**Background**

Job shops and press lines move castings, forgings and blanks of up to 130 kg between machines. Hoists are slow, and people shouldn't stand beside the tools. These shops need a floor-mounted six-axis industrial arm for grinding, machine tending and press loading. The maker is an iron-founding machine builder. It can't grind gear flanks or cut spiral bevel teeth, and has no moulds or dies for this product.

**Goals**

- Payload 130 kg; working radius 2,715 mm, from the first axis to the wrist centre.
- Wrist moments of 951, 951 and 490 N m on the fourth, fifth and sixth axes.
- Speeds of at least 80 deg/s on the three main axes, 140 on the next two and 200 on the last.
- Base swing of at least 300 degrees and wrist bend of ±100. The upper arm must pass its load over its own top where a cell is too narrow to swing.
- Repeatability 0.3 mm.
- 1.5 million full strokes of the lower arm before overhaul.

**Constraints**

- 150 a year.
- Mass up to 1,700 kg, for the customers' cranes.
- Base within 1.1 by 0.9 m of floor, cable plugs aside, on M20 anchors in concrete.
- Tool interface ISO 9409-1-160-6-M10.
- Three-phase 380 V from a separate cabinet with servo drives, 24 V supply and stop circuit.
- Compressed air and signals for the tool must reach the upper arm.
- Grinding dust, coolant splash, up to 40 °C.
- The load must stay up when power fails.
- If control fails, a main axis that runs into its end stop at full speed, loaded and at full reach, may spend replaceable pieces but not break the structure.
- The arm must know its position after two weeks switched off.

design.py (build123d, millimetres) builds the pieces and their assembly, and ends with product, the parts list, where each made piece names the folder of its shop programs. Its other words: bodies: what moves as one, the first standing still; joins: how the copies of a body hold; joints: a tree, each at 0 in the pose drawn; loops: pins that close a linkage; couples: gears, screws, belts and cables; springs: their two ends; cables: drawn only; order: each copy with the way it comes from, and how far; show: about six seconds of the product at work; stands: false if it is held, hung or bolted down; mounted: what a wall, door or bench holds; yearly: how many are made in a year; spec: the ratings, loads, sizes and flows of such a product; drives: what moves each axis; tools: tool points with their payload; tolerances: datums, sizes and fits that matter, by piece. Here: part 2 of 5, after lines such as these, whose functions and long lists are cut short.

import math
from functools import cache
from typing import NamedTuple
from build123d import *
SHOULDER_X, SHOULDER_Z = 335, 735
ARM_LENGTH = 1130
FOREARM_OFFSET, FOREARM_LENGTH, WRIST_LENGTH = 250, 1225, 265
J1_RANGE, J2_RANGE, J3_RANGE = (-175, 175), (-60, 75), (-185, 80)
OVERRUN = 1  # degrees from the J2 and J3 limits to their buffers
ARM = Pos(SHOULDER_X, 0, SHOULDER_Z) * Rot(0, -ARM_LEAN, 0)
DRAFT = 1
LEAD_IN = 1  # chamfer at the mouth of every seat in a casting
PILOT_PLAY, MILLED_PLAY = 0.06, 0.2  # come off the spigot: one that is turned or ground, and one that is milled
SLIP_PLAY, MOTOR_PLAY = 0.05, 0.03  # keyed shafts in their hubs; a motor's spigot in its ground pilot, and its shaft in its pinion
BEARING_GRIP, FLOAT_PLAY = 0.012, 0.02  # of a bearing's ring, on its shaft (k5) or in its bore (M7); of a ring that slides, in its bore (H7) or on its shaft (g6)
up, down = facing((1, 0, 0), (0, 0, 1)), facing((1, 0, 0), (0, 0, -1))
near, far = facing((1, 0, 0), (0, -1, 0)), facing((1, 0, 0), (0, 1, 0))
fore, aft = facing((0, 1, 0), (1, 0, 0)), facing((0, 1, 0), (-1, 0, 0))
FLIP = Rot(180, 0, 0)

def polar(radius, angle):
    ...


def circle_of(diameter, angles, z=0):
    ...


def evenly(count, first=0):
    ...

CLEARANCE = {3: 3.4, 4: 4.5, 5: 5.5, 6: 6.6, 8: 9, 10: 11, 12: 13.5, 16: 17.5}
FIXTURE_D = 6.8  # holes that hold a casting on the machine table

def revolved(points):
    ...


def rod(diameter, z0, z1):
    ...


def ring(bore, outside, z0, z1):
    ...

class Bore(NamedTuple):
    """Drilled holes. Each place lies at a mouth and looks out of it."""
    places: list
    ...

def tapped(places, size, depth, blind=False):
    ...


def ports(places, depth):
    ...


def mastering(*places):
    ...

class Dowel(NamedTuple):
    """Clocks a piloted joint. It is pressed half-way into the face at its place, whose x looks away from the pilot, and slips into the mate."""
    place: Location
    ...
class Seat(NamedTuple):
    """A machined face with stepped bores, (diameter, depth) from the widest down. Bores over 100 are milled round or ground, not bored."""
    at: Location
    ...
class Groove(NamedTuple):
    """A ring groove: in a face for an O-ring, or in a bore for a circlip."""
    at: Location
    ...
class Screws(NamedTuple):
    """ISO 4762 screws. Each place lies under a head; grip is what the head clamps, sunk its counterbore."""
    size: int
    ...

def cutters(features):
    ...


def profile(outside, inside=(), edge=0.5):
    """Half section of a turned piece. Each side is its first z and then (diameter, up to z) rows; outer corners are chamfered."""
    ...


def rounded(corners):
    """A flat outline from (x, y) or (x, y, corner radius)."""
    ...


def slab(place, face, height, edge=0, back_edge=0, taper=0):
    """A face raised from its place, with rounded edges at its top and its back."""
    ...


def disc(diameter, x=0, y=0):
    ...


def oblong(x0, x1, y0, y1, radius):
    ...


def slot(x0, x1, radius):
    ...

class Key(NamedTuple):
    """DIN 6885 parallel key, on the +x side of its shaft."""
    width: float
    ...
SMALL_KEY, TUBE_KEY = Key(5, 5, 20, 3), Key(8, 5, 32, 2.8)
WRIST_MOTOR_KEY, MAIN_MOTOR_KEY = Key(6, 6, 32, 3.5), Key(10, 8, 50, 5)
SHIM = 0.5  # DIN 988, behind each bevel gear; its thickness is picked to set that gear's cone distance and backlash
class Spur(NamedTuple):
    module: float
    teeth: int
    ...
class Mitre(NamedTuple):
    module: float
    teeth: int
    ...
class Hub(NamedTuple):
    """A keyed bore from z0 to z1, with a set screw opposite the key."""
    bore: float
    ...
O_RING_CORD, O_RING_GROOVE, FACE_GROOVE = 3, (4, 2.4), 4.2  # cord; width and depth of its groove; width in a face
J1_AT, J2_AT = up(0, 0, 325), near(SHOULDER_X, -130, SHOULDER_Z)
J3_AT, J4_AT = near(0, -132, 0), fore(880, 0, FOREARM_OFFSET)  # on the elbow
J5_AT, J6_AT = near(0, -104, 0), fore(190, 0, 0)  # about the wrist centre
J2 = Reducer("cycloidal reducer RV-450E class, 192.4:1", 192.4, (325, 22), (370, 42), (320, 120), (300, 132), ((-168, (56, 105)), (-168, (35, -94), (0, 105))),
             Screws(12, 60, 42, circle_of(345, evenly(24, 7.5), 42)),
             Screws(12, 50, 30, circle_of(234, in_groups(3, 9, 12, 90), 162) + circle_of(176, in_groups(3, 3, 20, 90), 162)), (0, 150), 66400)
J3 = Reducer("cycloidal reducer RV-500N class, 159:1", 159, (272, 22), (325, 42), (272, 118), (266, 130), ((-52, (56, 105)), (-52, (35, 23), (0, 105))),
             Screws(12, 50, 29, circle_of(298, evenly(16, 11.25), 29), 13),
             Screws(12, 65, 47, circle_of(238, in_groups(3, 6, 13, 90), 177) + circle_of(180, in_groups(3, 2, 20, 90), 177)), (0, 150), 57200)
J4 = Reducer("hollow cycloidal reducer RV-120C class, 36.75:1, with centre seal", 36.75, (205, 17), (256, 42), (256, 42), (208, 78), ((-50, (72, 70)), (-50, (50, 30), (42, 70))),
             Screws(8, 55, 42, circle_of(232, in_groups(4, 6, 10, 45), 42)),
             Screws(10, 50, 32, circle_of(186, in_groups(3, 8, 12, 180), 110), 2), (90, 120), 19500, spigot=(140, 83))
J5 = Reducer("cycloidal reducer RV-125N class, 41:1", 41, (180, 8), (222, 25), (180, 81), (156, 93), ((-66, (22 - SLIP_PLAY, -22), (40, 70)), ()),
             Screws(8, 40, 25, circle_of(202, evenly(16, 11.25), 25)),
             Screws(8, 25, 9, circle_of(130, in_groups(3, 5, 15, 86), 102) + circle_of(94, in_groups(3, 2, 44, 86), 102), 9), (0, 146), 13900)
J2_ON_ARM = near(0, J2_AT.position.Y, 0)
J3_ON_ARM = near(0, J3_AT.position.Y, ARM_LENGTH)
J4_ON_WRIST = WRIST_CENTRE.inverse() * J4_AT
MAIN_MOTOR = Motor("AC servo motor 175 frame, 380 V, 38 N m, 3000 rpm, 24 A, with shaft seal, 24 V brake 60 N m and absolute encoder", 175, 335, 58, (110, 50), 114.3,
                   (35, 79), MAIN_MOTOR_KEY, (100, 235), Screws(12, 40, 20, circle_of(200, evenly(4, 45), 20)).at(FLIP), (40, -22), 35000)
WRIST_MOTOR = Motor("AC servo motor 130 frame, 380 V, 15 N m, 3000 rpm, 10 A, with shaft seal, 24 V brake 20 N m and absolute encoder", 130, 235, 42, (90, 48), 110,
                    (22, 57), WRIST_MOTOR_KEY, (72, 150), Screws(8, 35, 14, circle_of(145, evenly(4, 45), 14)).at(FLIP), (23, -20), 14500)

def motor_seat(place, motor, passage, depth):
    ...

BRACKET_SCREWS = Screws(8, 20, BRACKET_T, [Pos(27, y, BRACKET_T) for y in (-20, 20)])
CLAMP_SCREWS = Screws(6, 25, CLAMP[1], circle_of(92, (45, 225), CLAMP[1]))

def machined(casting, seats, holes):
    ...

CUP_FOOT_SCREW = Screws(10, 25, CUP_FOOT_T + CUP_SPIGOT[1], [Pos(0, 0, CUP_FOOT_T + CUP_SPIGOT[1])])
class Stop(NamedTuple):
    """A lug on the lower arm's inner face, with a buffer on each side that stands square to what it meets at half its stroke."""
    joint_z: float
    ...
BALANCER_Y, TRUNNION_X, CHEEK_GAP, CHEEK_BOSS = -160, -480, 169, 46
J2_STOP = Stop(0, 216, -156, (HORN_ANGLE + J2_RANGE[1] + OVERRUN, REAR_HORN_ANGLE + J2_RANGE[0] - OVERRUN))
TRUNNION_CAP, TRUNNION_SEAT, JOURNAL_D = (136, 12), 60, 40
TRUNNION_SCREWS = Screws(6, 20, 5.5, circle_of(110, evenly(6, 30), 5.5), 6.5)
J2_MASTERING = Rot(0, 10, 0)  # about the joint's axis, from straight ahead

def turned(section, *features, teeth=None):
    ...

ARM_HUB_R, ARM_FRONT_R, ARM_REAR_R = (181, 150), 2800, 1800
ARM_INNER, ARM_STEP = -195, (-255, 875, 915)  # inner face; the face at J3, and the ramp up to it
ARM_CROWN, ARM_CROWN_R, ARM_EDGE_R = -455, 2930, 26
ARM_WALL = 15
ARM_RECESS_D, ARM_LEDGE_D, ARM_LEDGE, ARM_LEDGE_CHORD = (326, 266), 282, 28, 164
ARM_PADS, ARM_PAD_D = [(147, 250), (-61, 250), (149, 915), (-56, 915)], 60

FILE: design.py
ARM_PORTS, ARM_PORT_D = [(30, 330), (70, 640)], 70  # the harness runs inside between these
CRANK, CRANK_R, CRANK_FACE, CRANK_SEAT = (-270, 18), 58, -285, 45
ARM_FLOORS = [(seat * unit.output_screws.places[0]).position.Y for seat, unit in ((J2_AT, J2), (J3_AT, J3))]
J3_BLOCK_ANGLES, J3_BLOCK_R, J3_BLOCK_FACE = (37, 60), 252, -190
J3_STOP = Stop(ARM_LENGTH, 205, -170, (J3_BLOCK_ANGLES[1] - J3_RANGE[0] + OVERRUN, 360 + J3_BLOCK_ANGLES[0] - J3_RANGE[1] - OVERRUN))
STOP_ROOTS, STOP_BACKING = {J2_STOP: ARM_INNER, J3_STOP: ARM_STEP[0]}, 50  # a folding cup bends J2's lug with 190 MPa and J3's with 240
BUFFER_SEATS = [seat for stop in STOP_ROOTS for seat in stop.seats]
ARM_SEATS = {
    "J2": Seat(far(0, ARM_STEP[0], 0), ((J2.carrier[0], 7),), faced=False),
    "J3": Seat(far(0, ARM_STEP[0], ARM_LENGTH), ((J3.carrier[0], 7),), faced=False),
    "J2 floor": Seat(near(0, ARM_FLOORS[0] - 3, 0), ((ARM_LEDGE_D - 12, 3),), faced=False, island=150, edge=0),
    "J3 floor": Seat(near(0, ARM_FLOORS[1] - 3, ARM_LENGTH), ((ARM_RECESS_D[1] - 8, 3),), faced=False, island=150, edge=0),
    "crank": Seat(near(CRANK[0], CRANK_FACE, CRANK[1]), ((CRANK_SEAT, ARM_INNER - CRANK_FACE),), through=True),
    **{f"buffer {k}": Seat(place) for k, place in enumerate(BUFFER_SEATS, 1)}}
ARM_CLAMPS_AT = [far(x, ARM_INNER, z) for x, z in ARM_PORTS]
CRANK_SET_SCREW, CRANK_LOCK = (10, 30), tapped([aft(CRANK[0] - CRANK_R, -240, CRANK[1])], 10, CRANK_R - CRANK_SEAT / 2 + 2)  # keeps the crank pin
J3_MASTERING = Rot(0, -150, 0)  # about the joint's axis, from the forearm's direction
ARM_SCREW_HOLES = [J2.output_screws.at(J2_ON_ARM).clear(), J3.output_screws.at(J3_ON_ARM).clear()]
ARM_HOLES = [*ARM_SCREW_HOLES, J2.output_dowel_hole(J2_ON_ARM), J3.output_dowel_hole(J3_ON_ARM), CRANK_LOCK, *(CLAMP_SCREWS.at(place).threads(ARM_WALL) for place in ARM_CLAMPS_AT),
             *(CUP_FOOT_SCREW.at(place).threads() for place in BUFFER_SEATS),
             mastering(J2_MASTERING * fore(ARM_HUB_R[0] - 1, -275, 0), Pos(0, 0, ARM_LENGTH) * J3_MASTERING * fore(ARM_HUB_R[1] - 1, -275, 0))]


def arm_outline(inset=0):
    """Two hub circles, joined by a convex arc in front and a hollow one behind."""
    hubs = [(Vector(0, 0), ARM_HUB_R[0] - inset), (Vector(0, ARM_LENGTH), ARM_HUB_R[1] - inset)]
    arcs = []
    for radius, way in ((ARM_FRONT_R - inset, -1), (ARM_REAR_R + inset, 1)):
        a, b = (radius + way * r for _, r in hubs)
        along = (a * a - b * b + ARM_LENGTH ** 2) / (2 * ARM_LENGTH)
        centre = Vector(-math.sqrt(a * a - along * along), along)
        ends = [centre + (hub - centre).normalized() * radius for hub, _ in hubs]
        arcs.append(Edge.make_three_point_arc(ends[0], centre + Vector(radius, 0), ends[1]))
    tips = [Edge.make_three_point_arc(arcs[0] @ k, hub + Vector(0, r * (2 * k - 1)), arcs[1] @ k) for k, (hub, r) in enumerate(hubs)]
    face = Face(Wire([arcs[0], tips[1], arcs[1], tips[0]]))
    return face if face.normal_at().Z > 0 else -face


def arm_body(inset=0):
    crown = Solid.make_cylinder(ARM_CROWN_R - inset, 800, Plane((-400, ARM_CROWN + ARM_CROWN_R, ARM_LENGTH / 2), (0, 1, 0), (1, 0, 0)))
    body = (slab(near(0, ARM_INNER - inset, 0), arm_outline(inset), 280, taper=DRAFT) & crown).solid()
    body = body.fillet(ARM_EDGE_R - inset, body.faces().filter_by(GeomType.CYLINDER).sort_by(SortBy.AREA)[-1].edges())
    y, start, end = ARM_STEP[0] - inset, ARM_STEP[1] - inset / 2, ARM_STEP[2] - inset / 2
    return body.cut(slab(fore(-400, 0, 0), rounded([(ARM_INNER - inset + 6, start - 4), (y, end, 20), (y, 1400), (-100, 1400), (-100, start - 4)]), 800))


def ledge_outline():
    """Round below, and drawn out to a straight chord toward the arm."""
    radius, half = ARM_LEDGE_D / 2, ARM_LEDGE_CHORD / 2
    x, z = polar(radius, 90 - 2 * math.degrees(math.atan(half / radius)))
    top = Wire.make_polygon([(x, z), (half, radius), (-half, radius), (-x, z)], close=False)
    face = Face(Wire([*top.edges(), Edge.make_three_point_arc((-x, z), (0, -radius), (x, z))]))
    face = face.fillet_2d(14, face.vertices().group_by(Axis.Y)[-1])
    return face if face.normal_at().Z > 0 else -face


def arm_recesses():
    floor, upper_floor = (y - 3 for y in ARM_FLOORS)
    return [slab(near(0, floor, 0), ledge_outline(), ARM_LEDGE + 6, back_edge=4, taper=-DRAFT),
            slab(near(0, floor - ARM_LEDGE, 0), disc(ARM_RECESS_D[0] - 3), 140, back_edge=8, taper=-DRAFT),
            slab(near(0, upper_floor, ARM_LENGTH), disc(ARM_RECESS_D[1]), 160, back_edge=3, taper=-DRAFT)]


@cache
def arm_room():
    with BuildPart() as room:
        add(arm_body(ARM_WALL))
        add([near(0, 0, z) * rod(d + 2 * ARM_WALL + 8, 0, 500) for z, d in zip((0, ARM_LENGTH), ARM_RECESS_D)], mode=Mode.SUBTRACT)
        add([stop.backing(root, STOP_BACKING) for stop, root in STOP_ROOTS.items()], mode=Mode.SUBTRACT)
        add(slab(up(0, 0, 110), oblong(-104, 116, -408, -330, 10), 120))  # the core's windows in the hubs
        add(slab(up(0, 0, ARM_LENGTH - 190), oblong(-45, 85, -400, -325, 12), 105))
        add([slab(far(x, ARM_INNER - 2 * ARM_WALL, z), disc(ARM_PORT_D), 2 * ARM_WALL) for x, z in ARM_PORTS])
    return room.part


@cache
def arm_skin():
    with BuildPart() as arm:
        add(arm_body())
        with BuildSketch(Plane(near(0, ARM_INNER, 0)), mode=Mode.PRIVATE) as lug:
            reach, lean = Vector(CRANK).length, math.degrees(math.atan2(CRANK[1], CRANK[0]))
            spread = math.degrees(math.acos((160 - CRANK_R) / reach))
            Polygon(*(Vector(polar(r, lean + way * spread)) + Vector(c) for r, way, c in ((160, -1, (0, 0)), (CRANK_R, -1, CRANK), (CRANK_R, 1, CRANK), (160, 1, (0, 0)))), align=None)
            with Locations(CRANK):
                Circle(CRANK_R)
        add(slab(near(0, ARM_INNER, 0), lug.sketch_local.face(), ARM_INNER - CRANK_FACE - 3, 8, taper=DRAFT))
        add(slab(ARM_SEATS["crank"].at * Pos(0, 0, -6), disc(88), 6))
        pocket = Face(lug.sketch_local.face().outer_wire().offset_2d(-18)).cut(disc(84, *CRANK), disc(2 * ARM_HUB_R[0])).faces().sort_by(SortBy.AREA)[-1]
        add(slab(near(0, ARM_INNER, 0), pocket.fillet_2d(6, pocket.vertices()), 62), mode=Mode.SUBTRACT)
        for x, z in ARM_PADS:
            crown = ARM_CROWN + (z - ARM_LENGTH / 2) ** 2 / (2 * ARM_CROWN_R)
            add(slab(near(x, crown + 14, z), disc(ARM_PAD_D), 20, 2, taper=3))
        add([solid for stop, root in STOP_ROOTS.items() for solid in stop.lug(root)])
        add(arm_recesses(), mode=Mode.SUBTRACT)
        add(slab(far(0, ARM_SEATS["J2"].at.position.Y, 0), disc(J2.body[0] + 9), 70, back_edge=4, taper=-DRAFT), mode=Mode.SUBTRACT)
    return arm.part


@cache
def arm_casting():
    with BuildPart() as arm:
        add(arm_skin())
        add(arm_room(), mode=Mode.SUBTRACT)
    return arm.part


def make_lower_arm():
    return machined(arm_casting(), ARM_SEATS, ARM_HOLES)


# ---------------------------------------------------------------- balancer: x from the trunnions toward the rod eye
CRANK_PIN = (ARM * Pos(CRANK[0], BALANCER_Y, CRANK[1])).position
TRUNNION_MIDDLE = Vector(TRUNNION_X, BALANCER_Y, SHOULDER_Z)
BALANCER_SPAN = (CRANK_PIN - TRUNNION_MIDDLE).length
BALANCER_WAY = (CRANK_PIN - TRUNNION_MIDDLE).normalized()
BALANCER = Location(Plane(TRUNNION_MIDDLE, BALANCER_WAY, BALANCER_WAY.cross(Vector(0, 1, 0))))
SHELL_D, SHELL_RIM_D, SHELL_BACK, SHELL_FRONT, SHELL_NOSE_R = 288, 302, -225, 393, 42
SHELL_BORE, SHELL_END_WALL, SHELL_BOSS = 266, 25, 165
SHELL_COVER_HEIGHT = 32
ROD_D, ROD_BORE, GUIDE_D, GUIDE_BORE, GUIDE_LENGTH = 50, 34, 30, 22, 400  # inside
EYE_R, EYE_WIDTH, EYE_TAIL, EYE_NECK, EYE_SHANK = 38, 50, 75, 33, 48
ROD_LENGTH, ROD_PIN_Z, CROSS_PIN_D = 655, 26, 12
NEEDLE = (JOURNAL_D, 47, 20)  # HK 4020 2RS
NEEDLE_SEAT = (NEEDLE[1] - 0.04, NEEDLE[2])  # the seat sizes the drawn cup
# The cheeks lean in under the springs' pull, so the shell swings on spherical plain bearings GE 30 UK-2RS (ISO 12240-1), whose inner rings slide on the pins
TRUNNION_BEARING, TRUNNION_RACE, TRUNNION_BALL = (30, 47, 22), 18, 40.7  # bore, outside and the inner ring's width; the outer ring's width; the sphere
TRUNNION_BEARING_SEAT, TRUNNION_END_PLAY = (TRUNNION_BEARING[1] - BEARING_GRIP, TRUNNION_RACE), 1
EYE_AT = Pos(BALANCER_SPAN, 0, 0)
ROD_AT = aft(BALANCER_SPAN - EYE_TAIL, 0, 0)
PISTON_AT = fore(BALANCER_SPAN - EYE_TAIL - ROD_LENGTH, 0, 0)


class Spring(NamedTuple):
    """It lies between a step of the piston, which centres it, and the shell's end wall."""
    wire: float
    outside: float
    coils: float  # the active ones
    free: float
    seat_z: float

    @property
    def fitted(self):
        return SHELL_FRONT - SHELL_END_WALL - PISTON_AT.position.X - self.seat_z

    @property
    def step(self):
        return self.outside - 2 * self.wire - 4


# Every move of J2 works the springs. With the coils' curvature they run from 410, 430 and 270 MPa with the arm upright to 750, 750 and 640 with it stretched out.
# Together they have 48 N/mm and pull 14 to 27 kN; none buckles, and a crush cup has folded before one is solid
SPRINGS = {"Outer spring": Spring(23, 258, 9.5, 895, -22), "Middle spring": Spring(18, 204, 12.5, 925, -18), "Inner spring": Spring(15, 160, 15, 760, -14)}
OUTER_SPRING, MIDDLE_SPRING, INNER_SPRING = SPRINGS.values()
PISTON = profile((-30, (OUTER_SPRING.outside, OUTER_SPRING.seat_z), (OUTER_SPRING.step, MIDDLE_SPRING.seat_z), (MIDDLE_SPRING.step, INNER_SPRING.seat_z), (INNER_SPRING.step, 0), (80, 14)),
                 (-30, (38, 0), (ROD_D + 0.1, 14)))
PISTON_BUSH = profile((-30, (38.08, -4)), (-30, (GUIDE_D + 0.1, -4)))
SHELL_MOUTH, SHELL_NOSE = aft(SHELL_BACK, 0, 0), fore(SHELL_FRONT + 3, 0, 0)
SHELL_COVER_SCREWS = Screws(8, 35, SHELL_COVER_HEIGHT - 12, circle_of(282, evenly(12, 15), SHELL_COVER_HEIGHT - 12), 12)
GUIDE_RING_SCREWS = Screws(6, 16, 5.5, circle_of(83, evenly(4), 5.5), 6.5)
ROD_BUSH = (55, -26, 4)  # outside, from and to
GUIDE_RING = profile((ROD_BUSH[1], (66 - PILOT_PLAY, 0), (98, 12)), (ROD_BUSH[1], ROD_BUSH[::2], (ROD_D + 1, 12)))
SHELL_BOSSES = [near(0, -SHELL_BOSS, 0), far(0, SHELL_BOSS, 0)]
SHELL_SEATS = {"mouth": Seat(SHELL_MOUTH, ((SHELL_BORE + 4, 8),), through=True), "nose": Seat(SHELL_NOSE, ((66, SHELL_END_WALL + 3),), through=True),
               "near boss": Seat(SHELL_BOSSES[0], (TRUNNION_BEARING_SEAT, (44, 23))), "far boss": Seat(SHELL_BOSSES[1], (TRUNNION_BEARING_SEAT, (44, 23)))}
SHELL_VENTS = ports([fore(SHELL_FRONT, 0, 0) * place for place in circle_of(130, evenly(4, 45))], SHELL_END_WALL)  # each vent takes a filter
SHELL_HOLES = [SHELL_COVER_SCREWS.at(SHELL_MOUTH).threads(), GUIDE_RING_SCREWS.at(SHELL_NOSE).threads(), SHELL_VENTS]
SHELL_COVER_SPIGOT = (SHELL_BORE + 4 - MILLED_PLAY, 5)
GUIDE_AT = down(0, 0, 23)
SHELL_COVER_SEATS = {"guide": Seat(down(0, 0, -SHELL_COVER_SPIGOT[1]), ((GUIDE_D - 0.1, GUIDE_AT.position.Z + SHELL_COVER_SPIGOT[1]),))}
SHELL_COVER_VENTS = ports(circle_of(150, evenly(4, 45), SHELL_COVER_HEIGHT), 13)
# Two M12 screws in these threads jack the piston against the springs, so that the crank pin slides in and out with no load on it
JACK_THREADS = tapped(circle_of(150, evenly(2), SHELL_COVER_HEIGHT), 12, 28)
JACK_PLUG = (12, 16)  # set screws that close these threads in use
SHELL_COVER_HOLES = [*SHELL_COVER_SCREWS.holes(), SHELL_COVER_VENTS, JACK_THREADS]
JOURNAL_GROUND, CRANK_PIN_SEAT = JOURNAL_D - 0.02, CRANK_SEAT - 0.03
TRUNNION_JOURNAL = (TRUNNION_BEARING[0] - FLOAT_PLAY, 24)
TRUNNION_SHOULDER = SHELL_BOSS + (TRUNNION_BEARING[2] - TRUNNION_RACE) / 2 + TRUNNION_END_PLAY - CHEEK_GAP - CHEEK_BOSS
TRUNNION_PIN = profile((TRUNNION_SHOULDER - TRUNNION_JOURNAL[1], (TRUNNION_JOURNAL[0], TRUNNION_SHOULDER), (TRUNNION_SEAT - PILOT_PLAY, 0), TRUNNION_CAP), edge=1)
CRANK_PIN_AT = near(CRANK[0], CRANK_FACE, CRANK[1])
CRANK_PIN_SHOULDER, CRANK_PIN_END = (CRANK_FACE - BALANCER_Y + way * (EYE_WIDTH / 2 + 0.5) for way in (1, -1))
CRANK_PIN_SECTION = profile((CRANK_PIN_END, (JOURNAL_GROUND, CRANK_PIN_SHOULDER), (CRANK_PIN_SEAT, 0), (82, 12)), edge=1)
KEEPER = profile((0, (60, 6)), (0, (CLEARANCE[12], 6)))
KEEPER_AT = Pos(0, 0, CRANK_PIN_END) * FLIP
KEEPER_SCREW = Screws(12, 25, 6, [Pos(0, 0, 6)])
ROD_CROSS_HOLE = Bore([fore(ROD_D / 2, 0, ROD_PIN_Z)], CROSS_PIN_D, ROD_D, reamed=True)
EYE_CROSS_HOLE = Bore([far(-EYE_TAIL - ROD_PIN_Z, ROD_BORE / 2, 0)], CROSS_PIN_D, ROD_BORE, reamed=True)
EYE_SEATS = [Seat(near(0, -EYE_WIDTH / 2, 0), (NEEDLE_SEAT, (44, EYE_WIDTH)), through=True, faced=False, edge=0.4), Seat(far(0, EYE_WIDTH / 2, 0), (NEEDLE_SEAT,), faced=False, edge=0.4)]
EYE_PLAN = oblong(-EYE_TAIL, 0, -EYE_NECK, EYE_NECK, 3).fuse(disc(2 * EYE_R)).clean().face()
EYE_PLAN = EYE_PLAN.fillet_2d(12, EYE_PLAN.vertices().filter_by(lambda v: -40 < v.X < -10))
ROD_GROUND, GUIDE_GROUND, EYE_SHANK_D = ROD_D - 0.06, GUIDE_D - 0.05, ROD_BORE - 0.4


@cache
def shell_room():
    return slab(SHELL_MOUTH * FLIP, disc(SHELL_BORE), SHELL_FRONT - SHELL_END_WALL - SHELL_BACK, 4)


@cache
def shell_casting():
    with BuildPart() as shell:
        with BuildSketch():
            add(rounded([(SHELL_BACK, 0), (SHELL_FRONT, 0), (SHELL_FRONT, SHELL_D / 2, SHELL_NOSE_R), (SHELL_BACK + 55, SHELL_D / 2, 60),
                         (SHELL_BACK + 28, SHELL_RIM_D / 2, 40), (SHELL_BACK, SHELL_RIM_D / 2)]))
        revolve(axis=Axis.X)
        add([slab(SHELL_NOSE * Pos(0, 0, -6), disc(102), 6), *(slab(place * Pos(0, 0, -40), disc(84), 40) for place in SHELL_BOSSES)])
        add(shell_room(), mode=Mode.SUBTRACT)
    return shell.part


def make_balancer_shell():
    return machined(shell_casting(), SHELL_SEATS, SHELL_HOLES)

@cache
def shell_cover_casting():
    with BuildPart() as cover:
        add(slab(Location(), disc(SHELL_RIM_D), SHELL_COVER_HEIGHT, 4, taper=DRAFT))
        add(slab(FLIP, disc(SHELL_COVER_SPIGOT[0]), SHELL_COVER_SPIGOT[1]))
        add(revolved([(30, -5), (124, -5), (120, 16), (116, 20), (37, 20), (33, 16)]), mode=Mode.SUBTRACT)
        add([slab(place * Pos(0, 0, -8) * FLIP, disc(32), JACK_THREADS.depth - 8, 2, taper=3) for place in JACK_THREADS.places])
        fillet(cover.edges().filter_by(GeomType.CIRCLE).filter_by(lambda e: 10 < e.radius < 20).group_by(Axis.Z)[-1], 3)
    return cover.part


def make_balancer_cover():
    return machined(shell_cover_casting(), SHELL_COVER_SEATS, SHELL_COVER_HOLES)


def make_balancer_rod():
    with BuildPart() as tube:
        with BuildSketch():
            Circle(ROD_GROUND / 2)
            Circle(ROD_BORE / 2, mode=Mode.SUBTRACT)
        extrude(amount=ROD_LENGTH)
        add(ROD_CROSS_HOLE.cutters(), mode=Mode.SUBTRACT)
    return tube.part


def make_guide_tube():
    with BuildPart() as tube:
        with BuildSketch():
            Circle(GUIDE_GROUND / 2)
            Circle(GUIDE_BORE / 2, mode=Mode.SUBTRACT)
        extrude(amount=GUIDE_LENGTH)
    return tube.part


def make_rod_eye():
    with BuildPart() as eye:
        add(slab(near(0, EYE_WIDTH / 2, 0), EYE_PLAN, EYE_WIDTH))
        add(aft(-EYE_TAIL, 0, 0) * rod(EYE_SHANK_D, 0, EYE_SHANK))
        add(cutters([*EYE_SEATS, EYE_CROSS_HOLE]), mode=Mode.SUBTRACT)
    return eye.part


def make_piston():
    return turned(PISTON)


def make_piston_bush():
    return turned(PISTON_BUSH)


def make_guide_ring():
    return turned(GUIDE_RING, *GUIDE_RING_SCREWS.holes())


def make_trunnion_pin():
    return turned(TRUNNION_PIN, *TRUNNION_SCREWS.holes())


def make_crank_pin():
    return turned(CRANK_PIN_SECTION, KEEPER_SCREW.at(KEEPER_AT).threads())


def make_keeper():
    return turned(KEEPER)


def coils(spring):
    outer, inner = spring.outside / 2, spring.outside / 2 - spring.wire
    return turned([(inner, 0), (outer, 0), (outer, spring.fitted), (inner, spring.fitted)])


def make_outer_spring():
    return coils(OUTER_SPRING)


def make_middle_spring():
    return coils(MIDDLE_SPRING)


def make_inner_spring():
    return coils(INNER_SPRING)


# ---------------------------------------------------------------- elbow housing: J3 at the origin, x along the forearm
ELBOW_HALF, ELBOW_TOP, ELBOW_FRONT = 130, 390, 264
ELBOW_WALL, ELBOW_PLATE, J3_PLATE_R, J3_MOTOR_FACE = 16, (75, 98), 172, -72
ELBOW_RIB, ELBOW_STEP = (165, 192, 7), 206
ELBOW_PANEL, ELBOW_PANEL_FACE = [(0, 40), (166, 40), (166, 270), (98, 270, 8), (78, 249, 20), (0, 194)], -136  # raised on the reducer's side
J3_ROOM_D, J3_WALL = 260, 32  # behind the reducer
ELBOW_CHIN, CHIN_PLAN = [(ELBOW_FRONT, -70, 8), (150, -148)], [(238, ELBOW_HALF), (ELBOW_PLATE[1], 6)]  # side view; far side, from above
FOREARM_AT = fore(272, 0, FOREARM_OFFSET)
FOREARM_SPIGOT = (156, 20)  # ground, like its seat, as it sets the centre distance of the three pinions
FOREARM_CIRCLE = 272
FOREARM_SCREWS = Screws(10, 30, 14, circle_of(FOREARM_CIRCLE, evenly(12), 14), 11)
FOREARM_DOWEL = Dowel(FOREARM_AT * Rot(0, 0, 285) * Pos(FOREARM_CIRCLE / 2, 0, 0))
# Each gear is smaller than the one before it, so that every pinion passes clear of the others' gears on its way in.
WRIST_TEETH, GEAR_MODULE, GEAR_WIDTH = {"J4": (24, 72), "J5": (29, 67), "J6": (34, 62)}, 2, 20  # pinion and gear
GEAR_X = {"J4": 198, "J5": 161, "J6": 124}  # the gears' rear faces
PINION_R, PINION_ANGLES = GEAR_MODULE * sum(WRIST_TEETH["J4"]) / 2, {"J4": 270, "J5": 46, "J6": 134}
WRIST_MOTORS_AT = {axis: fore(ELBOW_PLATE[0], 0, FOREARM_OFFSET) * Pos(*polar(PINION_R, angle), 0) * Rot(0, 0, -90 * (axis == "J6")) for axis, angle in PINION_ANGLES.items()}
PINIONS = {axis: Spur(GEAR_MODULE, WRIST_TEETH[axis][0], x - ELBOW_PLATE[0] - 1, x - ELBOW_PLATE[0] + GEAR_WIDTH + 1) for axis, x in GEAR_X.items()}
# The J4 and J5 pinions reach past their motors' shafts. Under its teeth each runs on a needle bearing, on a stub that is pressed into a boss of the front wall
PINION_NEEDLE, STUB_BOSS_D, STUB_GAP = (20, 32, 20), 34, 5
STUB_JOURNAL, STUB_SEAT = (PINION_NEEDLE[0] - 0.01, 23), (PINION_NEEDLE[0] + 0.035, 70)  # diameter, up to z: g5, which leaves the pressed-in bearing 0.02 to 0.04 of clearance, and r6
PINION_TIPS = {axis: WRIST_MOTORS_AT[axis] * Pos(0, 0, PINIONS[axis].z1) for axis in ("J4", "J5")}
STUB_HOLES = [Bore([fore(FOREARM_AT.position.X, tip.position.Y, tip.position.Z)], PINION_NEEDLE[0], FOREARM_AT.position.X - tip.position.X - STUB_GAP, reamed=True) for tip in PINION_TIPS.values()]
GEAR_SCREW_X = {"J5": 191.5, "J6": 152.5}  # a key reaches these two set screws through ports, and the wrist then draws out with its shafts
J3_MOTOR_AT = near(0, J3_MOTOR_FACE, 0) * Rot(0, 0, 180)
ELBOW_BRACKET_AT, ELBOW_BRACKET_REACH = far(-135, J3_MOTOR_FACE, -5) * Rot(0, 0, 90), 250
ELBOW_PLUG_AT, ELBOW_LEVEL, ELBOW_DRAIN = up(222, 0, 404), ports([near(146, -ELBOW_HALF, 292)], ELBOW_WALL), ports([down(112, 30, 96)], 18)
GEAR_KEY_PORTS = ports([far(x, ELBOW_HALF + 9, FOREARM_OFFSET) for x in GEAR_SCREW_X.values()], 30)
J3_GREASE = ports([far(x, J3_MOTOR_FACE - 3, z) for x, z in ((0, -118), (-105, 55))], J3_WALL - 3)
ELBOW_SEATS = {
    "J3": Seat(J3_AT, ((J3.pilot[0], 25),)),
    "J3 motor": motor_seat(J3_MOTOR_AT, MAIN_MOTOR, 74, J3_WALL),
    "forearm": Seat(FOREARM_AT, ((FOREARM_SPIGOT[0], 28),), through=True),
    **{f"{axis} motor": motor_seat(place, WRIST_MOTOR, 76, ELBOW_PLATE[1] - ELBOW_PLATE[0]) for axis, place in WRIST_MOTORS_AT.items()}}
WRIST_MOTOR_THREADS = {axis: tapped(WRIST_MOTOR.screws.at(place).threads().places, WRIST_MOTOR.screws.size, 29, blind=True) for axis, place in WRIST_MOTORS_AT.items()}
ELBOW_FIXTURES = Bore([aft(ELBOW_PLATE[0] + 3, y, ELBOW_TOP + 2) for y in (-122, 122)], FIXTURE_D, 18)
ELBOW_HOLES = [*J3.case_holes(J3_AT), MAIN_MOTOR.screws.at(J3_MOTOR_AT).threads(J3_WALL), FOREARM_SCREWS.at(FOREARM_AT).threads(), FOREARM_DOWEL.tight(),
               *WRIST_MOTOR_THREADS.values(), BRACKET_SCREWS.at(ELBOW_BRACKET_AT).threads(), tapped([ELBOW_PLUG_AT], 12, 46), ELBOW_LEVEL, ELBOW_DRAIN, GEAR_KEY_PORTS, J3_GREASE,
               mastering(J3_MASTERING * fore(J3_PLATE_R, -100, 0))]


def gear_box_section(inset, bottom, top=ELBOW_TOP, corner=95, low_corner=None):
    half = ELBOW_HALF - inset
    low = (low_corner,) if low_corner else ()
    return rounded([(-half, bottom, *low), (half, bottom, *low), (half, top - inset, corner - inset), (-half, top - inset, corner - inset)])


def chin_relief(inset, top):
    (x0, y0), (x1, y1) = CHIN_PLAN
    return slab(up(0, -inset, -200), rounded([(2 * x0 - x1, 2 * y0 - y1), (x1, y1), (x1 - 20, y1), (x1 - 20, 2 * y0 - y1)]), 200 + top)


@cache
def elbow_rooms():
    floor, front = 112, FOREARM_AT.position.X - 28
    with BuildPart() as gear_room:
        add(slab(fore(ELBOW_PLATE[1], 0, 0), gear_box_section(ELBOW_WALL - 4, floor, low_corner=80), ELBOW_STEP - ELBOW_WALL - ELBOW_PLATE[1], 3, 3))
        add(slab(fore(ELBOW_PLATE[1] + 20, 0, 0), gear_box_section(ELBOW_WALL + 3, floor, ELBOW_TOP - 8, ELBOW_HALF - 1, 80), front - ELBOW_PLATE[1] - 20, 3))
        add([slab(tip * Pos(0, 0, STUB_GAP) * Rot(0, 0, PINION_ANGLES[axis]), slot(0, 50, STUB_BOSS_D / 2), 70, back_edge=3) for axis, tip in PINION_TIPS.items()], mode=Mode.SUBTRACT)
    chin = rounded([(ELBOW_PLATE[1], floor - ELBOW_WALL - 2), (ELBOW_FRONT - ELBOW_WALL, floor - ELBOW_WALL - 2, 8), (ELBOW_FRONT - ELBOW_WALL, -62, 8), (146, -131, 8), (ELBOW_PLATE[1], -131)])
    hollow = slab(near(0, ELBOW_HALF - ELBOW_WALL, 0), chin, 2 * (ELBOW_HALF - ELBOW_WALL))
    return [gear_room.part.solid(), hollow.cut(near(0, J3_MOTOR_FACE - 3, 0) * rod(2 * J3_PLATE_R, 0, 80), chin_relief(ELBOW_WALL + 5, 100)).solid()]


@cache
def elbow_casting():
    side, plate_face, back, bottom = -ELBOW_HALF + 1, J3_MOTOR_FACE - 3, ELBOW_PLATE[0] + 3, 96
    rib = ELBOW_RIB[1] - ELBOW_RIB[0]
    gusset = rounded([(0, 0), (ELBOW_PLATE[0] + 30, 0), (ELBOW_PLATE[0] + 30, 250), (back, 250), (0, 196, 150), polar(J3_PLATE_R, 112)])
    chin = rounded([(ELBOW_PLATE[1], 120), (ELBOW_FRONT, 120), *ELBOW_CHIN, (ELBOW_PLATE[1], ELBOW_CHIN[1][1])])
    block = rounded([polar(J3_PLATE_R - 2, J3_BLOCK_ANGLES[0]), (*polar(J3_BLOCK_R - 18, J3_BLOCK_ANGLES[0]), 8), (*polar(J3_BLOCK_R + 10, 49), 30),
                     (*polar(J3_BLOCK_R - 22, J3_BLOCK_ANGLES[1]), 8), polar(J3_PLATE_R - 2, J3_BLOCK_ANGLES[1])])
    with BuildPart() as elbow:
        # gear box: motor plate, body, rib and the round seat of the forearm
        add([slab(fore(back, 0, 0), rounded([(-68, bottom - 2, 10), (68, bottom - 2, 10), (135, 235, 40), (135, ELBOW_TOP + 14, 12), (-135, ELBOW_TOP + 14, 12), (-135, 235, 40)]), 18, 4),
             *(slab(place, oblong(-59, 59, -59, 59, 8), 6) for place in WRIST_MOTORS_AT.values()),
             slab(fore(ELBOW_PLATE[0] + 12, 0, 0), gear_box_section(0, bottom), ELBOW_STEP - ELBOW_PLATE[0] - 12, 6),
             slab(fore(ELBOW_RIB[0], 0, 0), gear_box_section(-ELBOW_RIB[2], bottom), rib, 5, 5),
             slab(fore(ELBOW_STEP - 20, 0, 0), gear_box_section(0, bottom, ELBOW_TOP - 6, ELBOW_HALF - 1), ELBOW_FRONT - ELBOW_STEP + 20),
             slab(FOREARM_AT * FLIP, disc(296), 28, 5),
             slab(near(0, ELBOW_HALF, 0), chin, 2 * ELBOW_HALF).cut(chin_relief(0, 100))])
        add([slab(fore(ELBOW_FRONT - 2, 0, 0), oblong(-122, 122, -44, 200, 6), 7, 3), slab(ELBOW_PLUG_AT * FLIP, disc(42), 34),
             slab(near(0, side + 4, 0), oblong(125, 160, 240, 264, 8), 15, 2), slab(fore(ELBOW_FRONT - 2, 0, 0), oblong(-126, -112, -42, 60, 6), 9.5, 3),
             slab(far(0, ELBOW_HALF - 4, FOREARM_OFFSET), slot(*sorted(GEAR_SCREW_X.values()), 14), 13, 2)])
        # side plate for the J3 reducer, its rim and the stop block
        add([slab(near(0, plate_face, 0), gusset.fuse(disc(2 * J3_PLATE_R)).clean().face(), plate_face - side, 3, 3),
             slab(J3_AT * Pos(0, 0, -6), disc(J3.flange[0] + 2), 6), slab(J3_MOTOR_AT, oblong(-80, 80, -80, 80, 10), 6),
             slab(ELBOW_BRACKET_AT * FLIP, oblong(0, 38, -30, 30, 8), 6),
             slab(near(0, side + 4, 0), rounded([(ELBOW_RIB[0] + 1, 105), (ELBOW_RIB[0] + 3, -40, 120), (118, -128), (140, -140), (ELBOW_RIB[1] + 1, -50, 140), (ELBOW_RIB[1] - 1, 105)]), 13, 4),
             slab(near(0, side + 4, 0), rounded(ELBOW_PANEL).cut(disc(2 * J3_PLATE_R)).face(), side + 4 - ELBOW_PANEL_FACE, 2),
             slab(near(0, side + 4, 0), block, side + 4 - J3_BLOCK_FACE, 5)])
        add([*elbow_rooms(), slab(J3_AT * FLIP, disc(J3_ROOM_D), J3_MOTOR_FACE - J3_WALL - J3_AT.position.Y, 2)], mode=Mode.SUBTRACT)
    return elbow.part


def make_elbow_housing():
    return machined(elbow_casting(), ELBOW_SEATS, [*ELBOW_HOLES, *STUB_HOLES, ELBOW_FIXTURES])


# ---------------------------------------------------------------- forearm, in the elbow's frame
FOREARM_FLANGE, FOREARM_CONE, FOREARM_D, FOREARM_BORE = (300, 297), (216, 378), 172, 148
FOREARM_END, FOREARM_PADS = 830, (500, 670)
J4_BEARING, J5_BEARING, J6_BEARING = (65, 100, 26), (45, 68, 16), (30, 47, 13)  # bore, outside, width
J4_BEARING_X, J4_SEAL, J4_SEAL_X = 262, (65, 90, 10), 292
J4_WALL, J4_INPUT_SEAL = (826, 842), (72, 95, 10)  # they close the J4 reducer's grease room
CIRCLIPS = {80: (2.5, 83.5), 100: (3, 103.5), 125: (2.5, 128.2)}  # DIN 472, and the light SB ring for 125; by bore: thickness, and diameter of the groove


def circlip_groove(place, bore, bottom):
    thickness, diameter = CIRCLIPS[bore]
    return Groove(place, bore - 1, diameter, bottom - thickness - 0.15, bottom)


FOREARM_BACK = aft(FOREARM_AT.position.X - FOREARM_SPIGOT[1], 0, FOREARM_OFFSET)
FOREARM_RING = 224
# The J4 bearing comes pressed onto its gear. Its outer ring, on which the pinions' forces stand still, slides in up to a shoulder, and a circlip keeps it there
FOREARM_SEATS = {"bearing": Seat(FOREARM_BACK, ((J4_BEARING[1] + FLOAT_PLAY, 36), (J4_SEAL[1], 50)), faced=True),
                 "clip": circlip_groove(FOREARM_BACK, J4_BEARING[1], J4_BEARING_X - FOREARM_BACK.position.X),
                 "O-ring": Groove(FOREARM_AT * FLIP, FOREARM_RING, FOREARM_RING + 2 * FACE_GROOVE, 0, O_RING_GROOVE[1]),
                 "J4": Seat(J4_AT, ((J4.pilot[0], 20),)),
                 "seal": Seat(fore(J4_WALL[1], 0, FOREARM_OFFSET), (J4_INPUT_SEAL[1:], (80, J4_WALL[1] - J4_WALL[0])), through=True, faced=False)}
J4_GREASE = ports([Pos(0, 0, FOREARM_OFFSET) * Rot(angle, 0, 0) * far(852, J4.flange[0] / 2, 0) for angle in (60, -60)], 41)
FOREARM_HOLES = [*J4.case_holes(J4_AT), FOREARM_DOWEL.slip()._replace(depth=FOREARM_SCREWS.grip + FOREARM_SCREWS.sunk, blind=False), J4_GREASE, mastering(far(862, J4.flange[0] / 2, FOREARM_OFFSET)),
                 tapped([up(x, 0, FOREARM_OFFSET + 96) for x in FOREARM_PADS], 8, 12, blind=True)]  # for the user's valves and hoses


@cache
def forearm_room():
    back, front = FOREARM_BACK.position.X, J4_AT.position.X
    bore = rounded([(back, 0), (front, 0), (front, 90), (J4_WALL[1], 90, 4), (J4_WALL[1], 36), (J4_WALL[0], 36), (J4_WALL[0], FOREARM_BORE / 2, 10), (FOREARM_CONE[1], FOREARM_BORE / 2, 60),
                    (316, 88, 20), (288, 86, 8), (288, 63, 8), (308, 61, 3), (308, 40), (back, 40)])
    return Pos(0, 0, FOREARM_OFFSET) * Solid.revolve(bore, 360, Axis.X)


@cache
def forearm_casting():
    back, seat, front = FOREARM_BACK.position.X, FOREARM_AT.position.X, J4_AT.position.X
    spigot = (FOREARM_SPIGOT[0] - PILOT_PLAY) / 2
    with BuildPart() as forearm:
        with BuildSketch(Plane.XY.offset(FOREARM_OFFSET)):
            add(rounded([(back, 0), (front, 0), (front, J4.flange[0] / 2), (FOREARM_END + 4, J4.flange[0] / 2, 10), (FOREARM_END - 4, FOREARM_D / 2 + 8, 16), (FOREARM_END - 40, FOREARM_D / 2, 40),
                         (FOREARM_CONE[1], FOREARM_D / 2), (FOREARM_FLANGE[1], FOREARM_CONE[0] / 2, 12), (FOREARM_FLANGE[1], FOREARM_FLANGE[0] / 2, 3),
                         (seat, FOREARM_FLANGE[0] / 2), (seat, spigot), (back + LEAD_IN, spigot), (back, spigot - LEAD_IN)]))
        revolve(axis=Axis((0, 0, FOREARM_OFFSET), (1, 0, 0)))
        add([slab(up(x, 0, FOREARM_OFFSET + 76), disc(46), 20, 3, taper=3) for x in FOREARM_PADS])
        add(forearm_room(), mode=Mode.SUBTRACT)
    return forearm.part


def make_forearm():
    return machined(forearm_casting(), FOREARM_SEATS, [*FOREARM_SCREWS.at(FOREARM_AT).holes(), *FOREARM_HOLES])


# ---------------------------------------------------------------- wrist drives: z is the elbow's x, less the place named
def pinion_section(teeth, hub, needle):
    inside = [(hub.bore, teeth.z1 - needle[2]), (needle[1] - BEARING_GRIP, teeth.z1)] if needle else [(hub.bore, teeth.z1)]
    return profile((hub.z0, (hub.outer, teeth.z0), (teeth.tip, teeth.z1)), (hub.z0, *inside))


DRIVE_LINE = fore(0, 0, FOREARM_OFFSET)
SHAFT_GEARS = {axis: Spur(GEAR_MODULE, WRIST_TEETH[axis][1], x, x + GEAR_WIDTH) for axis, x in GEAR_X.items()}
PINION_HUBS = {axis: Hub(22, 40, WRIST_MOTOR_KEY, 14, teeth.z1, 6, 32, 10, MOTOR_PLAY) for axis, teeth in PINIONS.items()}
PINION_SECTIONS = {axis: pinion_section(teeth, PINION_HUBS[axis], PINION_NEEDLE if axis in PINION_TIPS else None) for axis, teeth in PINIONS.items()}
J4_TUBE, J5_TUBE, J6_BAR, WRIST_SHAFT_D = (50, 40), (32, 24), 17.2, 17
# The three hubs run in the elbow's oil. A cap closes the J6 gear's bore, and each hub runs in a lip seal that looks toward the oil: J6's in the J5 gear, J5's in the J4 gear,
# and J4's in the forearm. The elbow turns upside down, so it has no breather; the air over the oil keeps it under 0.2 bar when warm, which the seals bear.
J5_SEAL, J6_SEAL, END_CAP = (55, J5_BEARING[1], 8), (35, J6_BEARING[1], 7), (28, 7)
J5_BEARING_X, J6_BEARING_X = GEAR_X["J4"] + J5_SEAL[2] + 1, GEAR_X["J5"] + J6_SEAL[2] + 1
J4_HUB = Hub(J4_TUBE[0], 76, TUBE_KEY, GEAR_X["J4"], 304, 8, 240, 12)
J5_HUB = Hub(J5_TUBE[0], J5_SEAL[0], TUBE_KEY, GEAR_X["J5"], J5_BEARING_X + J5_BEARING[2], 6, GEAR_SCREW_X["J5"], 10)
J6_HUB = Hub(WRIST_SHAFT_D, J6_SEAL[0], SMALL_KEY, GEAR_X["J6"], J6_BEARING_X + J6_BEARING[2], 6, GEAR_SCREW_X["J6"], 10)


def nest(bearing, bearing_x):
    """The seat of the next hub's seal and bearing, and a relief behind it."""
    return [(bearing[1] - BEARING_GRIP, bearing_x + bearing[2]), (bearing[1] - 8, bearing_x + bearing[2] + 2)]


def shaft_gear_section(axis, hub, bearing, bearing_x, inside):
    teeth = SHAFT_GEARS[axis]
    return profile((teeth.z0, (teeth.tip, teeth.z1), (hub.outer, bearing_x), (bearing[0] + BEARING_GRIP, hub.z1)), (teeth.z0, *inside, (hub.bore, hub.z1)))


J4_GEAR_SECTION = shaft_gear_section("J4", J4_HUB, J4_BEARING, J4_BEARING_X, nest(J5_BEARING, J5_BEARING_X))
J5_GEAR_SECTION = shaft_gear_section("J5", J5_HUB, J5_BEARING, J5_BEARING_X, nest(J6_BEARING, J6_BEARING_X))
J6_GEAR_SECTION = shaft_gear_section("J6", J6_HUB, J6_BEARING, J6_BEARING_X, [(END_CAP[0], GEAR_X["J6"] + END_CAP[1])])
LARGE_MITRE, SMALL_MITRE, WRIST_SPUR = Mitre(4, 22, 15), Mitre(4, 13, 10), Spur(2, 60, 123, 135)
SMALL_BEARING, NECK_BEARING, FORK_BEARING = (17, 40, 12), (50, 80, 23), (100, 125, 13)
J5_INPUT_BEARING, J6_INPUT_BEARING = (65, 100, 18), (35, 62, 9)  # on the hubs of the bevels that drive the two reducers
MITRE_SHOULDER, NECK_BEARING_Z, J5_SHOULDER = 50, 64, 82  # from each bevel's apex to what its shim lies on
MITRE_HUB = Hub(WRIST_SHAFT_D, J6_INPUT_BEARING[0] + BEARING_GRIP, SMALL_KEY, 15, MITRE_SHOULDER - SHIM, 5, 35.5, 8)
SPUR_HUB = Hub(WRIST_SHAFT_D, 31, SMALL_KEY, 110, 145, 5, 140, 8)
# The J6 shaft holds its overhung mitre gear on two bearings. They lie in the J5 drive bevel, ahead of its key, with a spacer between their inner rings
PAIR_SPACER = (WRIST_SHAFT_D + 0.1, 24, 30)  # bore, outside, length
PAIR_REAR_Z = MITRE_SHOULDER + SMALL_BEARING[2] + PAIR_SPACER[2]
PAIR_END = PAIR_REAR_Z + SMALL_BEARING[2]
BEARING_SPACER = profile((0, PAIR_SPACER[1:]), (0, PAIR_SPACER[::2]))
J5_DRIVE_HUB = Hub(J5_TUBE[0], NECK_BEARING[0] - 1, TUBE_KEY, PAIR_END, 158, 6, 144, 8)
J5_DRIVEN_HUB = Hub(22, 74, WRIST_MOTOR_KEY, 30, J5_SHOULDER - SHIM, 6, 56, 10)
J5_INPUT_BEARING_Z, J6_INPUT_BEARING_Z = J5_DRIVEN_HUB.z1 - J5_INPUT_BEARING[2], MITRE_HUB.z1 - J6_INPUT_BEARING[2]
MITRE_SHIM, DRIVE_SHIM, DRIVEN_SHIM = (WRIST_SHAFT_D, 24), (NECK_BEARING[0], 62), (J5_DRIVEN_HUB.bore, 32)


def mitre_section(mitre, outside, inside):
    toe_root, toe_tip, heel_tip, heel_root = mitre.rim()
    hub = profile((heel_root[1], *outside), (toe_root[1], *inside))
    first = max(k for k, p in enumerate(hub) if p[1] <= heel_root[1] + 0.51 and p[0] >= outside[0][0] / 2 - 0.01)
    return [toe_root, toe_tip, heel_tip, heel_root, (outside[0][0] / 2, heel_root[1]),
            *(p for p in hub[first + 1:] if p[1] > toe_root[1] + 0.51), (inside[0][0] / 2, toe_root[1])]


MITRE_SECTION = mitre_section(SMALL_MITRE, [(MITRE_HUB.outer, MITRE_HUB.z1)], [(MITRE_HUB.bore, MITRE_HUB.z1)])
J5_DRIVE_SECTION = mitre_section(LARGE_MITRE, [(60, NECK_BEARING_Z - SHIM), (NECK_BEARING[0] + BEARING_GRIP, NECK_BEARING_Z + NECK_BEARING[2]), (J5_DRIVE_HUB.outer, J5_DRIVE_HUB.z1)],
                                 [(SMALL_BEARING[1] - BEARING_GRIP, PAIR_END), (J5_DRIVE_HUB.bore, J5_DRIVE_HUB.z1)])
J5_DRIVEN_SECTION = mitre_section(LARGE_MITRE, [(J5_DRIVEN_HUB.outer, J5_INPUT_BEARING_Z), (J5_INPUT_BEARING[0] + BEARING_GRIP, J5_DRIVEN_HUB.z1)], [(J5_DRIVEN_HUB.bore, J5_DRIVEN_HUB.z1)])
WRIST_SPUR_SECTION = profile((SPUR_HUB.z0, (SPUR_HUB.outer, WRIST_SPUR.z0), (WRIST_SPUR.tip, WRIST_SPUR.z1), (SPUR_HUB.outer, SPUR_HUB.z1)), (SPUR_HUB.z0, (SPUR_HUB.bore, SPUR_HUB.z1)))


class Shaft(NamedTuple):
    """Bar or tube along z, with ground lands (diameter, from, to) and keyseats."""
    outside: float
    inside: float
    z0: float
    z1: float
    lands: tuple
    key: Key
    keys_z: tuple
    keyed_d: float

    def key_places(self):
        return [self.key.place(self.keyed_d, z) for z in self.keys_z]

    def section(self):
        points, z = [], self.z0
        for d, start, end in self.lands:
            points += [(self.outside / 2, z), (self.outside / 2, start)] * (start > z) + [(d / 2, start), (d / 2, end)]
            z = end
        return [(self.inside / 2, self.z0), *points, (self.inside / 2, self.z1)]

    def cutters(self):
        return [place * self.key.solid() for place in self.key_places()]


def keyed_tube(tube, z0, z1, lands, keys_z):
    return Shaft(*tube, z0, z1, ((tube[0] - SLIP_PLAY, z0, z0 + lands[0]), (tube[0] - SLIP_PLAY, z1 - lands[1], z1)), TUBE_KEY, keys_z, tube[0])


SLIP_D, GRIP_D = WRIST_SHAFT_D - SLIP_PLAY, WRIST_SHAFT_D + BEARING_GRIP
J4_SHAFT = keyed_tube(J4_TUBE, 228, J4_AT.position.X + 29, (84, 86), (262, J4_AT.position.X))
J5_SHAFT = keyed_tube(J5_TUBE, 185, FOREARM_LENGTH - PAIR_END - 4, (44, 58), (205, FOREARM_LENGTH - PAIR_END - 33))
J6_SHAFT_X = GEAR_X["J6"] + END_CAP[1] + 1
J6_SHAFT = Shaft(J6_BAR, 0, J6_SHAFT_X, FOREARM_LENGTH - 23, ((SLIP_D, J6_SHAFT_X, J6_HUB.z1 + 2), (GRIP_D, FOREARM_LENGTH - PAIR_END, FOREARM_LENGTH - 50),
                 (SLIP_D, FOREARM_LENGTH - 50, FOREARM_LENGTH - 23)), SMALL_KEY, (146, FOREARM_LENGTH - 37), WRIST_SHAFT_D)
CROSS_BEARINGS_Z = (MITRE_SHOULDER, SPUR_HUB.z0 - SMALL_BEARING[2])
CROSS_SHAFT = Shaft(WRIST_SHAFT_D, 0, 23, SPUR_HUB.z1, ((SLIP_D, 23, MITRE_SHOULDER), (GRIP_D, MITRE_SHOULDER, SPUR_HUB.z0), (SLIP_D, SPUR_HUB.z0, SPUR_HUB.z1)),
                    SMALL_KEY, (37, 125), WRIST_SHAFT_D)


def wrist_pinion(axis):
    return turned(PINION_SECTIONS[axis], PINION_HUBS[axis], teeth=PINIONS[axis])


def make_j4_pinion():
    return wrist_pinion("J4")


def make_j5_pinion():
    return wrist_pinion("J5")


def make_j6_pinion():
    return wrist_pinion("J6")


def make_pinion_stub():
    return turned(profile((0, STUB_JOURNAL, STUB_SEAT), edge=1))


def make_j4_gear():
    return turned(J4_GEAR_SECTION, J4_HUB, teeth=SHAFT_GEARS["J4"])


def make_j5_gear():
    return turned(J5_GEAR_SECTION, J5_HUB, teeth=SHAFT_GEARS["J5"])


def make_j6_gear():
    return turned(J6_GEAR_SECTION, J6_HUB, teeth=SHAFT_GEARS["J6"])


def make_j4_shaft():
    return turned(J4_SHAFT.section(), J4_SHAFT)


def make_j5_shaft():
    return turned(J5_SHAFT.section(), J5_SHAFT)


def make_j6_shaft():
    return turned(J6_SHAFT.section(), J6_SHAFT)


def make_cross_shaft():
    return turned(CROSS_SHAFT.section(), CROSS_SHAFT)


def make_bearing_spacer():
    return turned(BEARING_SPACER)


def make_mitre_gear():
    return turned(MITRE_SECTION, MITRE_HUB, teeth=SMALL_MITRE)


def make_j5_drive_bevel():
    return turned(J5_DRIVE_SECTION, J5_DRIVE_HUB, teeth=LARGE_MITRE)


def make_j5_driven_bevel():
    return turned(J5_DRIVEN_SECTION, J5_DRIVEN_HUB, teeth=LARGE_MITRE)


def make_wrist_spur_gear():
    return turned(WRIST_SPUR_SECTION, SPUR_HUB, teeth=WRIST_SPUR)


# ---------------------------------------------------------------- wrist: the wrist centre at the origin, x toward the tool
WRIST_BACK = J4_ON_WRIST.position.X + J4.carrier[1]
WRIST_FLANGE_D, WRIST_NECK_D, WRIST_HUB_R, WRIST_FAR_FACE = 220, (160, 128), 72, 85
NECK_SEAT, CROSS_SEAT, CROSS_FLANGE = 96, 62, (FORK_BEARING[0] + BEARING_GRIP, 114)
SMALL_BEARING_SEAT = SMALL_BEARING[1] - BEARING_GRIP
# The J5 reducer locates the hand. The fork bearing's outer ring slides in its seat, with room both ways, and the J5 cover is tightened last, within the play of its spigot.
FORK_SEAT, FORK_FLOAT, FORK_BEARING_Y = FORK_BEARING[1] + FLOAT_PLAY, 0.5, CROSS_FLANGE[1] - FORK_BEARING[2]
LAY_X = WRIST_SPUR.module * WRIST_SPUR.teeth
NECK_LINE, CROSS_LINE, LAY_LINE = aft(0, 0, 0), far(0, 0, 0), far(LAY_X, 0, 0)
NECK_FLANGE_Z = -WRIST_BACK - 19
NECK_SLEEVE = profile((57, (NECK_SEAT - 2, NECK_FLANGE_Z - 60), (NECK_SEAT - PILOT_PLAY, NECK_FLANGE_Z), (132, NECK_FLANGE_Z + 12)),
                      (57, (NECK_BEARING[1] - BEARING_GRIP, NECK_BEARING_Z + NECK_BEARING[2]), (72, NECK_FLANGE_Z + 12)))
NECK_CLIP = circlip_groove(FLIP, NECK_BEARING[1], NECK_BEARING_Z)
NECK_KEY_HOLE = ports([aft(-NECK_SEAT / 2, 0, J5_DRIVE_HUB.screw_z)], 14)  # reaches the bevel's set screw, and is then plugged
NECK_SCREWS = Screws(6, 16, 5.5, circle_of(114, evenly(6), NECK_FLANGE_Z + 5.5), 6.5)
LAY_FLANGE, LAY_NECK_D = (88, 10), 56  # so small that its counterbore leaves 5.5 of wall to the J6 pilot
CROSS_SLEEVE, LAY_SLEEVE = (profile((48, (CROSS_SEAT - PILOT_PLAY, WRIST_FAR_FACE), *head),
                                    (48, (SMALL_BEARING_SEAT, CROSS_BEARINGS_Z[0] + SMALL_BEARING[2]), (34, CROSS_BEARINGS_Z[1]), (SMALL_BEARING_SEAT, CROSS_FLANGE[1])))
                            for head in ([CROSS_FLANGE], [(LAY_FLANGE[0], WRIST_FAR_FACE + LAY_FLANGE[1]), (LAY_NECK_D, CROSS_FLANGE[1])]))
CROSS_SCREWS = Screws(6, 30, 20, circle_of(80, evenly(6, 30), WRIST_FAR_FACE + 20), 9)
LAY_SCREWS = Screws(6, 20, LAY_FLANGE[1], circle_of(76, evenly(6, 30), WRIST_FAR_FACE + LAY_FLANGE[1]))

WRIST_SEATS = {"J4": Seat(aft(WRIST_BACK, 0, 0), ((J4.spigot[0], 19), (NECK_SEAT, 75)), through=True),
               "J5": Seat(J5_AT, ((J5.pilot[0], 10),)),
               "J5 input": Seat(near(0, -J5_SHOULDER - 2, 0), ((J5_INPUT_BEARING[1] - BEARING_GRIP, J5_INPUT_BEARING[2] + 6),), through=True, faced=False),
               "cross": Seat(far(0, WRIST_FAR_FACE, 0), ((CROSS_SEAT, 30),), through=True)}
WRIST_GREASE = ports([up(0, 10, WRIST_HUB_R), down(0, 10, -WRIST_HUB_R)], 15)
J5_MASTERING = Rot(0, -112.5, 0)  # about the joint's axis, from the tool's direction
WRIST_PIN_HOLES = [J4.output_dowel_hole(J4_ON_WRIST), J5.dowels[0].at(J5_AT).slip(),
                   mastering(far(WRIST_BACK + 17, WRIST_FLANGE_D / 2, 0), J5_MASTERING * fore(J5.flange[0] / 2, J5_AT.position.Y + 12, 0))]
WRIST_HOLES = [J4.output_screws.at(J4_ON_WRIST).clear(), NECK_SCREWS.at(NECK_LINE).threads(), J5.case_screws.at(J5_AT).threads(24), CROSS_SCREWS.at(CROSS_LINE).threads()]


@cache
def wrist_room():
    with BuildPart() as room:
        add([slab(J5_AT * FLIP, disc(116), 159, 4), slab(WRIST_SEATS["J5 input"].at, disc(122), 20)])
        add(WRIST_SEATS["J5 input"].at * ring(J5_INPUT_BEARING[1] - 8, 120, -J5_INPUT_BEARING[2] - 6, 0), mode=Mode.SUBTRACT)
        add(slab(aft(0, 0, 0), disc(NECK_SEAT + 6), -WRIST_BACK - 75))
    return room.part


@cache
def wrist_casting():
    flange_front = WRIST_BACK + J4.output_screws.grip + J4.output_screws.sunk
    with BuildPart() as body:
        with BuildSketch():
            add(rounded([(WRIST_BACK, 0), (0, 0), (0, WRIST_NECK_D[1] / 2), (-180, WRIST_NECK_D[1] / 2, 60), (flange_front, WRIST_NECK_D[0] / 2),
                         (flange_front, WRIST_FLANGE_D / 2, 3), (WRIST_BACK, WRIST_FLANGE_D / 2)]))
        revolve(axis=Axis.X)
        add([slab(J5_AT * FLIP, disc(2 * WRIST_HUB_R), 170, 18), slab(J5_AT * FLIP, disc(J5.flange[0]), 24), slab(far(0, 50, 0), disc(104), WRIST_FAR_FACE - 50)])
        add(wrist_room(), mode=Mode.SUBTRACT)
    return body.part


def make_wrist_body():
    return machined(wrist_casting(), WRIST_SEATS, [*WRIST_HOLES, *J4.output_screws.at(J4_ON_WRIST).counterbores(), WRIST_GREASE, *WRIST_PIN_HOLES])


def make_neck_sleeve():
    return turned(NECK_SLEEVE, NECK_CLIP, NECK_KEY_HOLE, *NECK_SCREWS.holes())


def make_cross_sleeve():
    return turned(CROSS_SLEEVE, *CROSS_SCREWS.holes())


def make_lay_sleeve():
    return turned(LAY_SLEEVE, LAY_SCREWS.clear())


RING_D, RING_Y, RING_BORE, BARREL_D, BARREL_X = 294, (-178, -110), 236, 226, (104, 134)
WEB_TIP = (186, 84)
J6_WALL_X = 159  # the wall that carries the J6 input's bearing
FORK_R, FORK_Y = 81, (94, 122)
J5_COVER_AT, DOME = near(0, RING_Y[0], 0), (17, 226, 192, 37)  # rim; the dome's foot, top and height
J5_COVER_CIRCLE = 271
J5_COVER_SCREWS = Screws(8, 25, 8, circle_of(J5_COVER_CIRCLE, evenly(16, 84), 8), 9)
J5_COVER_DOWEL = Dowel(Rot(0, 0, 5.25) * Pos(J5_COVER_CIRCLE / 2, 0, 0))
SIDE_COVER_AT, GASKET_T, SIDE_COVER = far(0, FORK_Y[1], 0), 1, (30, 65, 5)  # height, room, wall; packed with grease round the spur pair
SIDE_COVER_SPOTS = [(x + dx, dy) for x, angles in ((0, (90, 150, 210, 270)), (LAY_X, (90, 40, -40, -90))) for dx, dy in (polar(73, a) for a in angles)]
SIDE_COVER_SCREWS = Screws(6, 35, SIDE_COVER[0] - 7 + GASKET_T, [Pos(x, y, SIDE_COVER[0] - 7 + GASKET_T) for x, y in SIDE_COVER_SPOTS], 7)
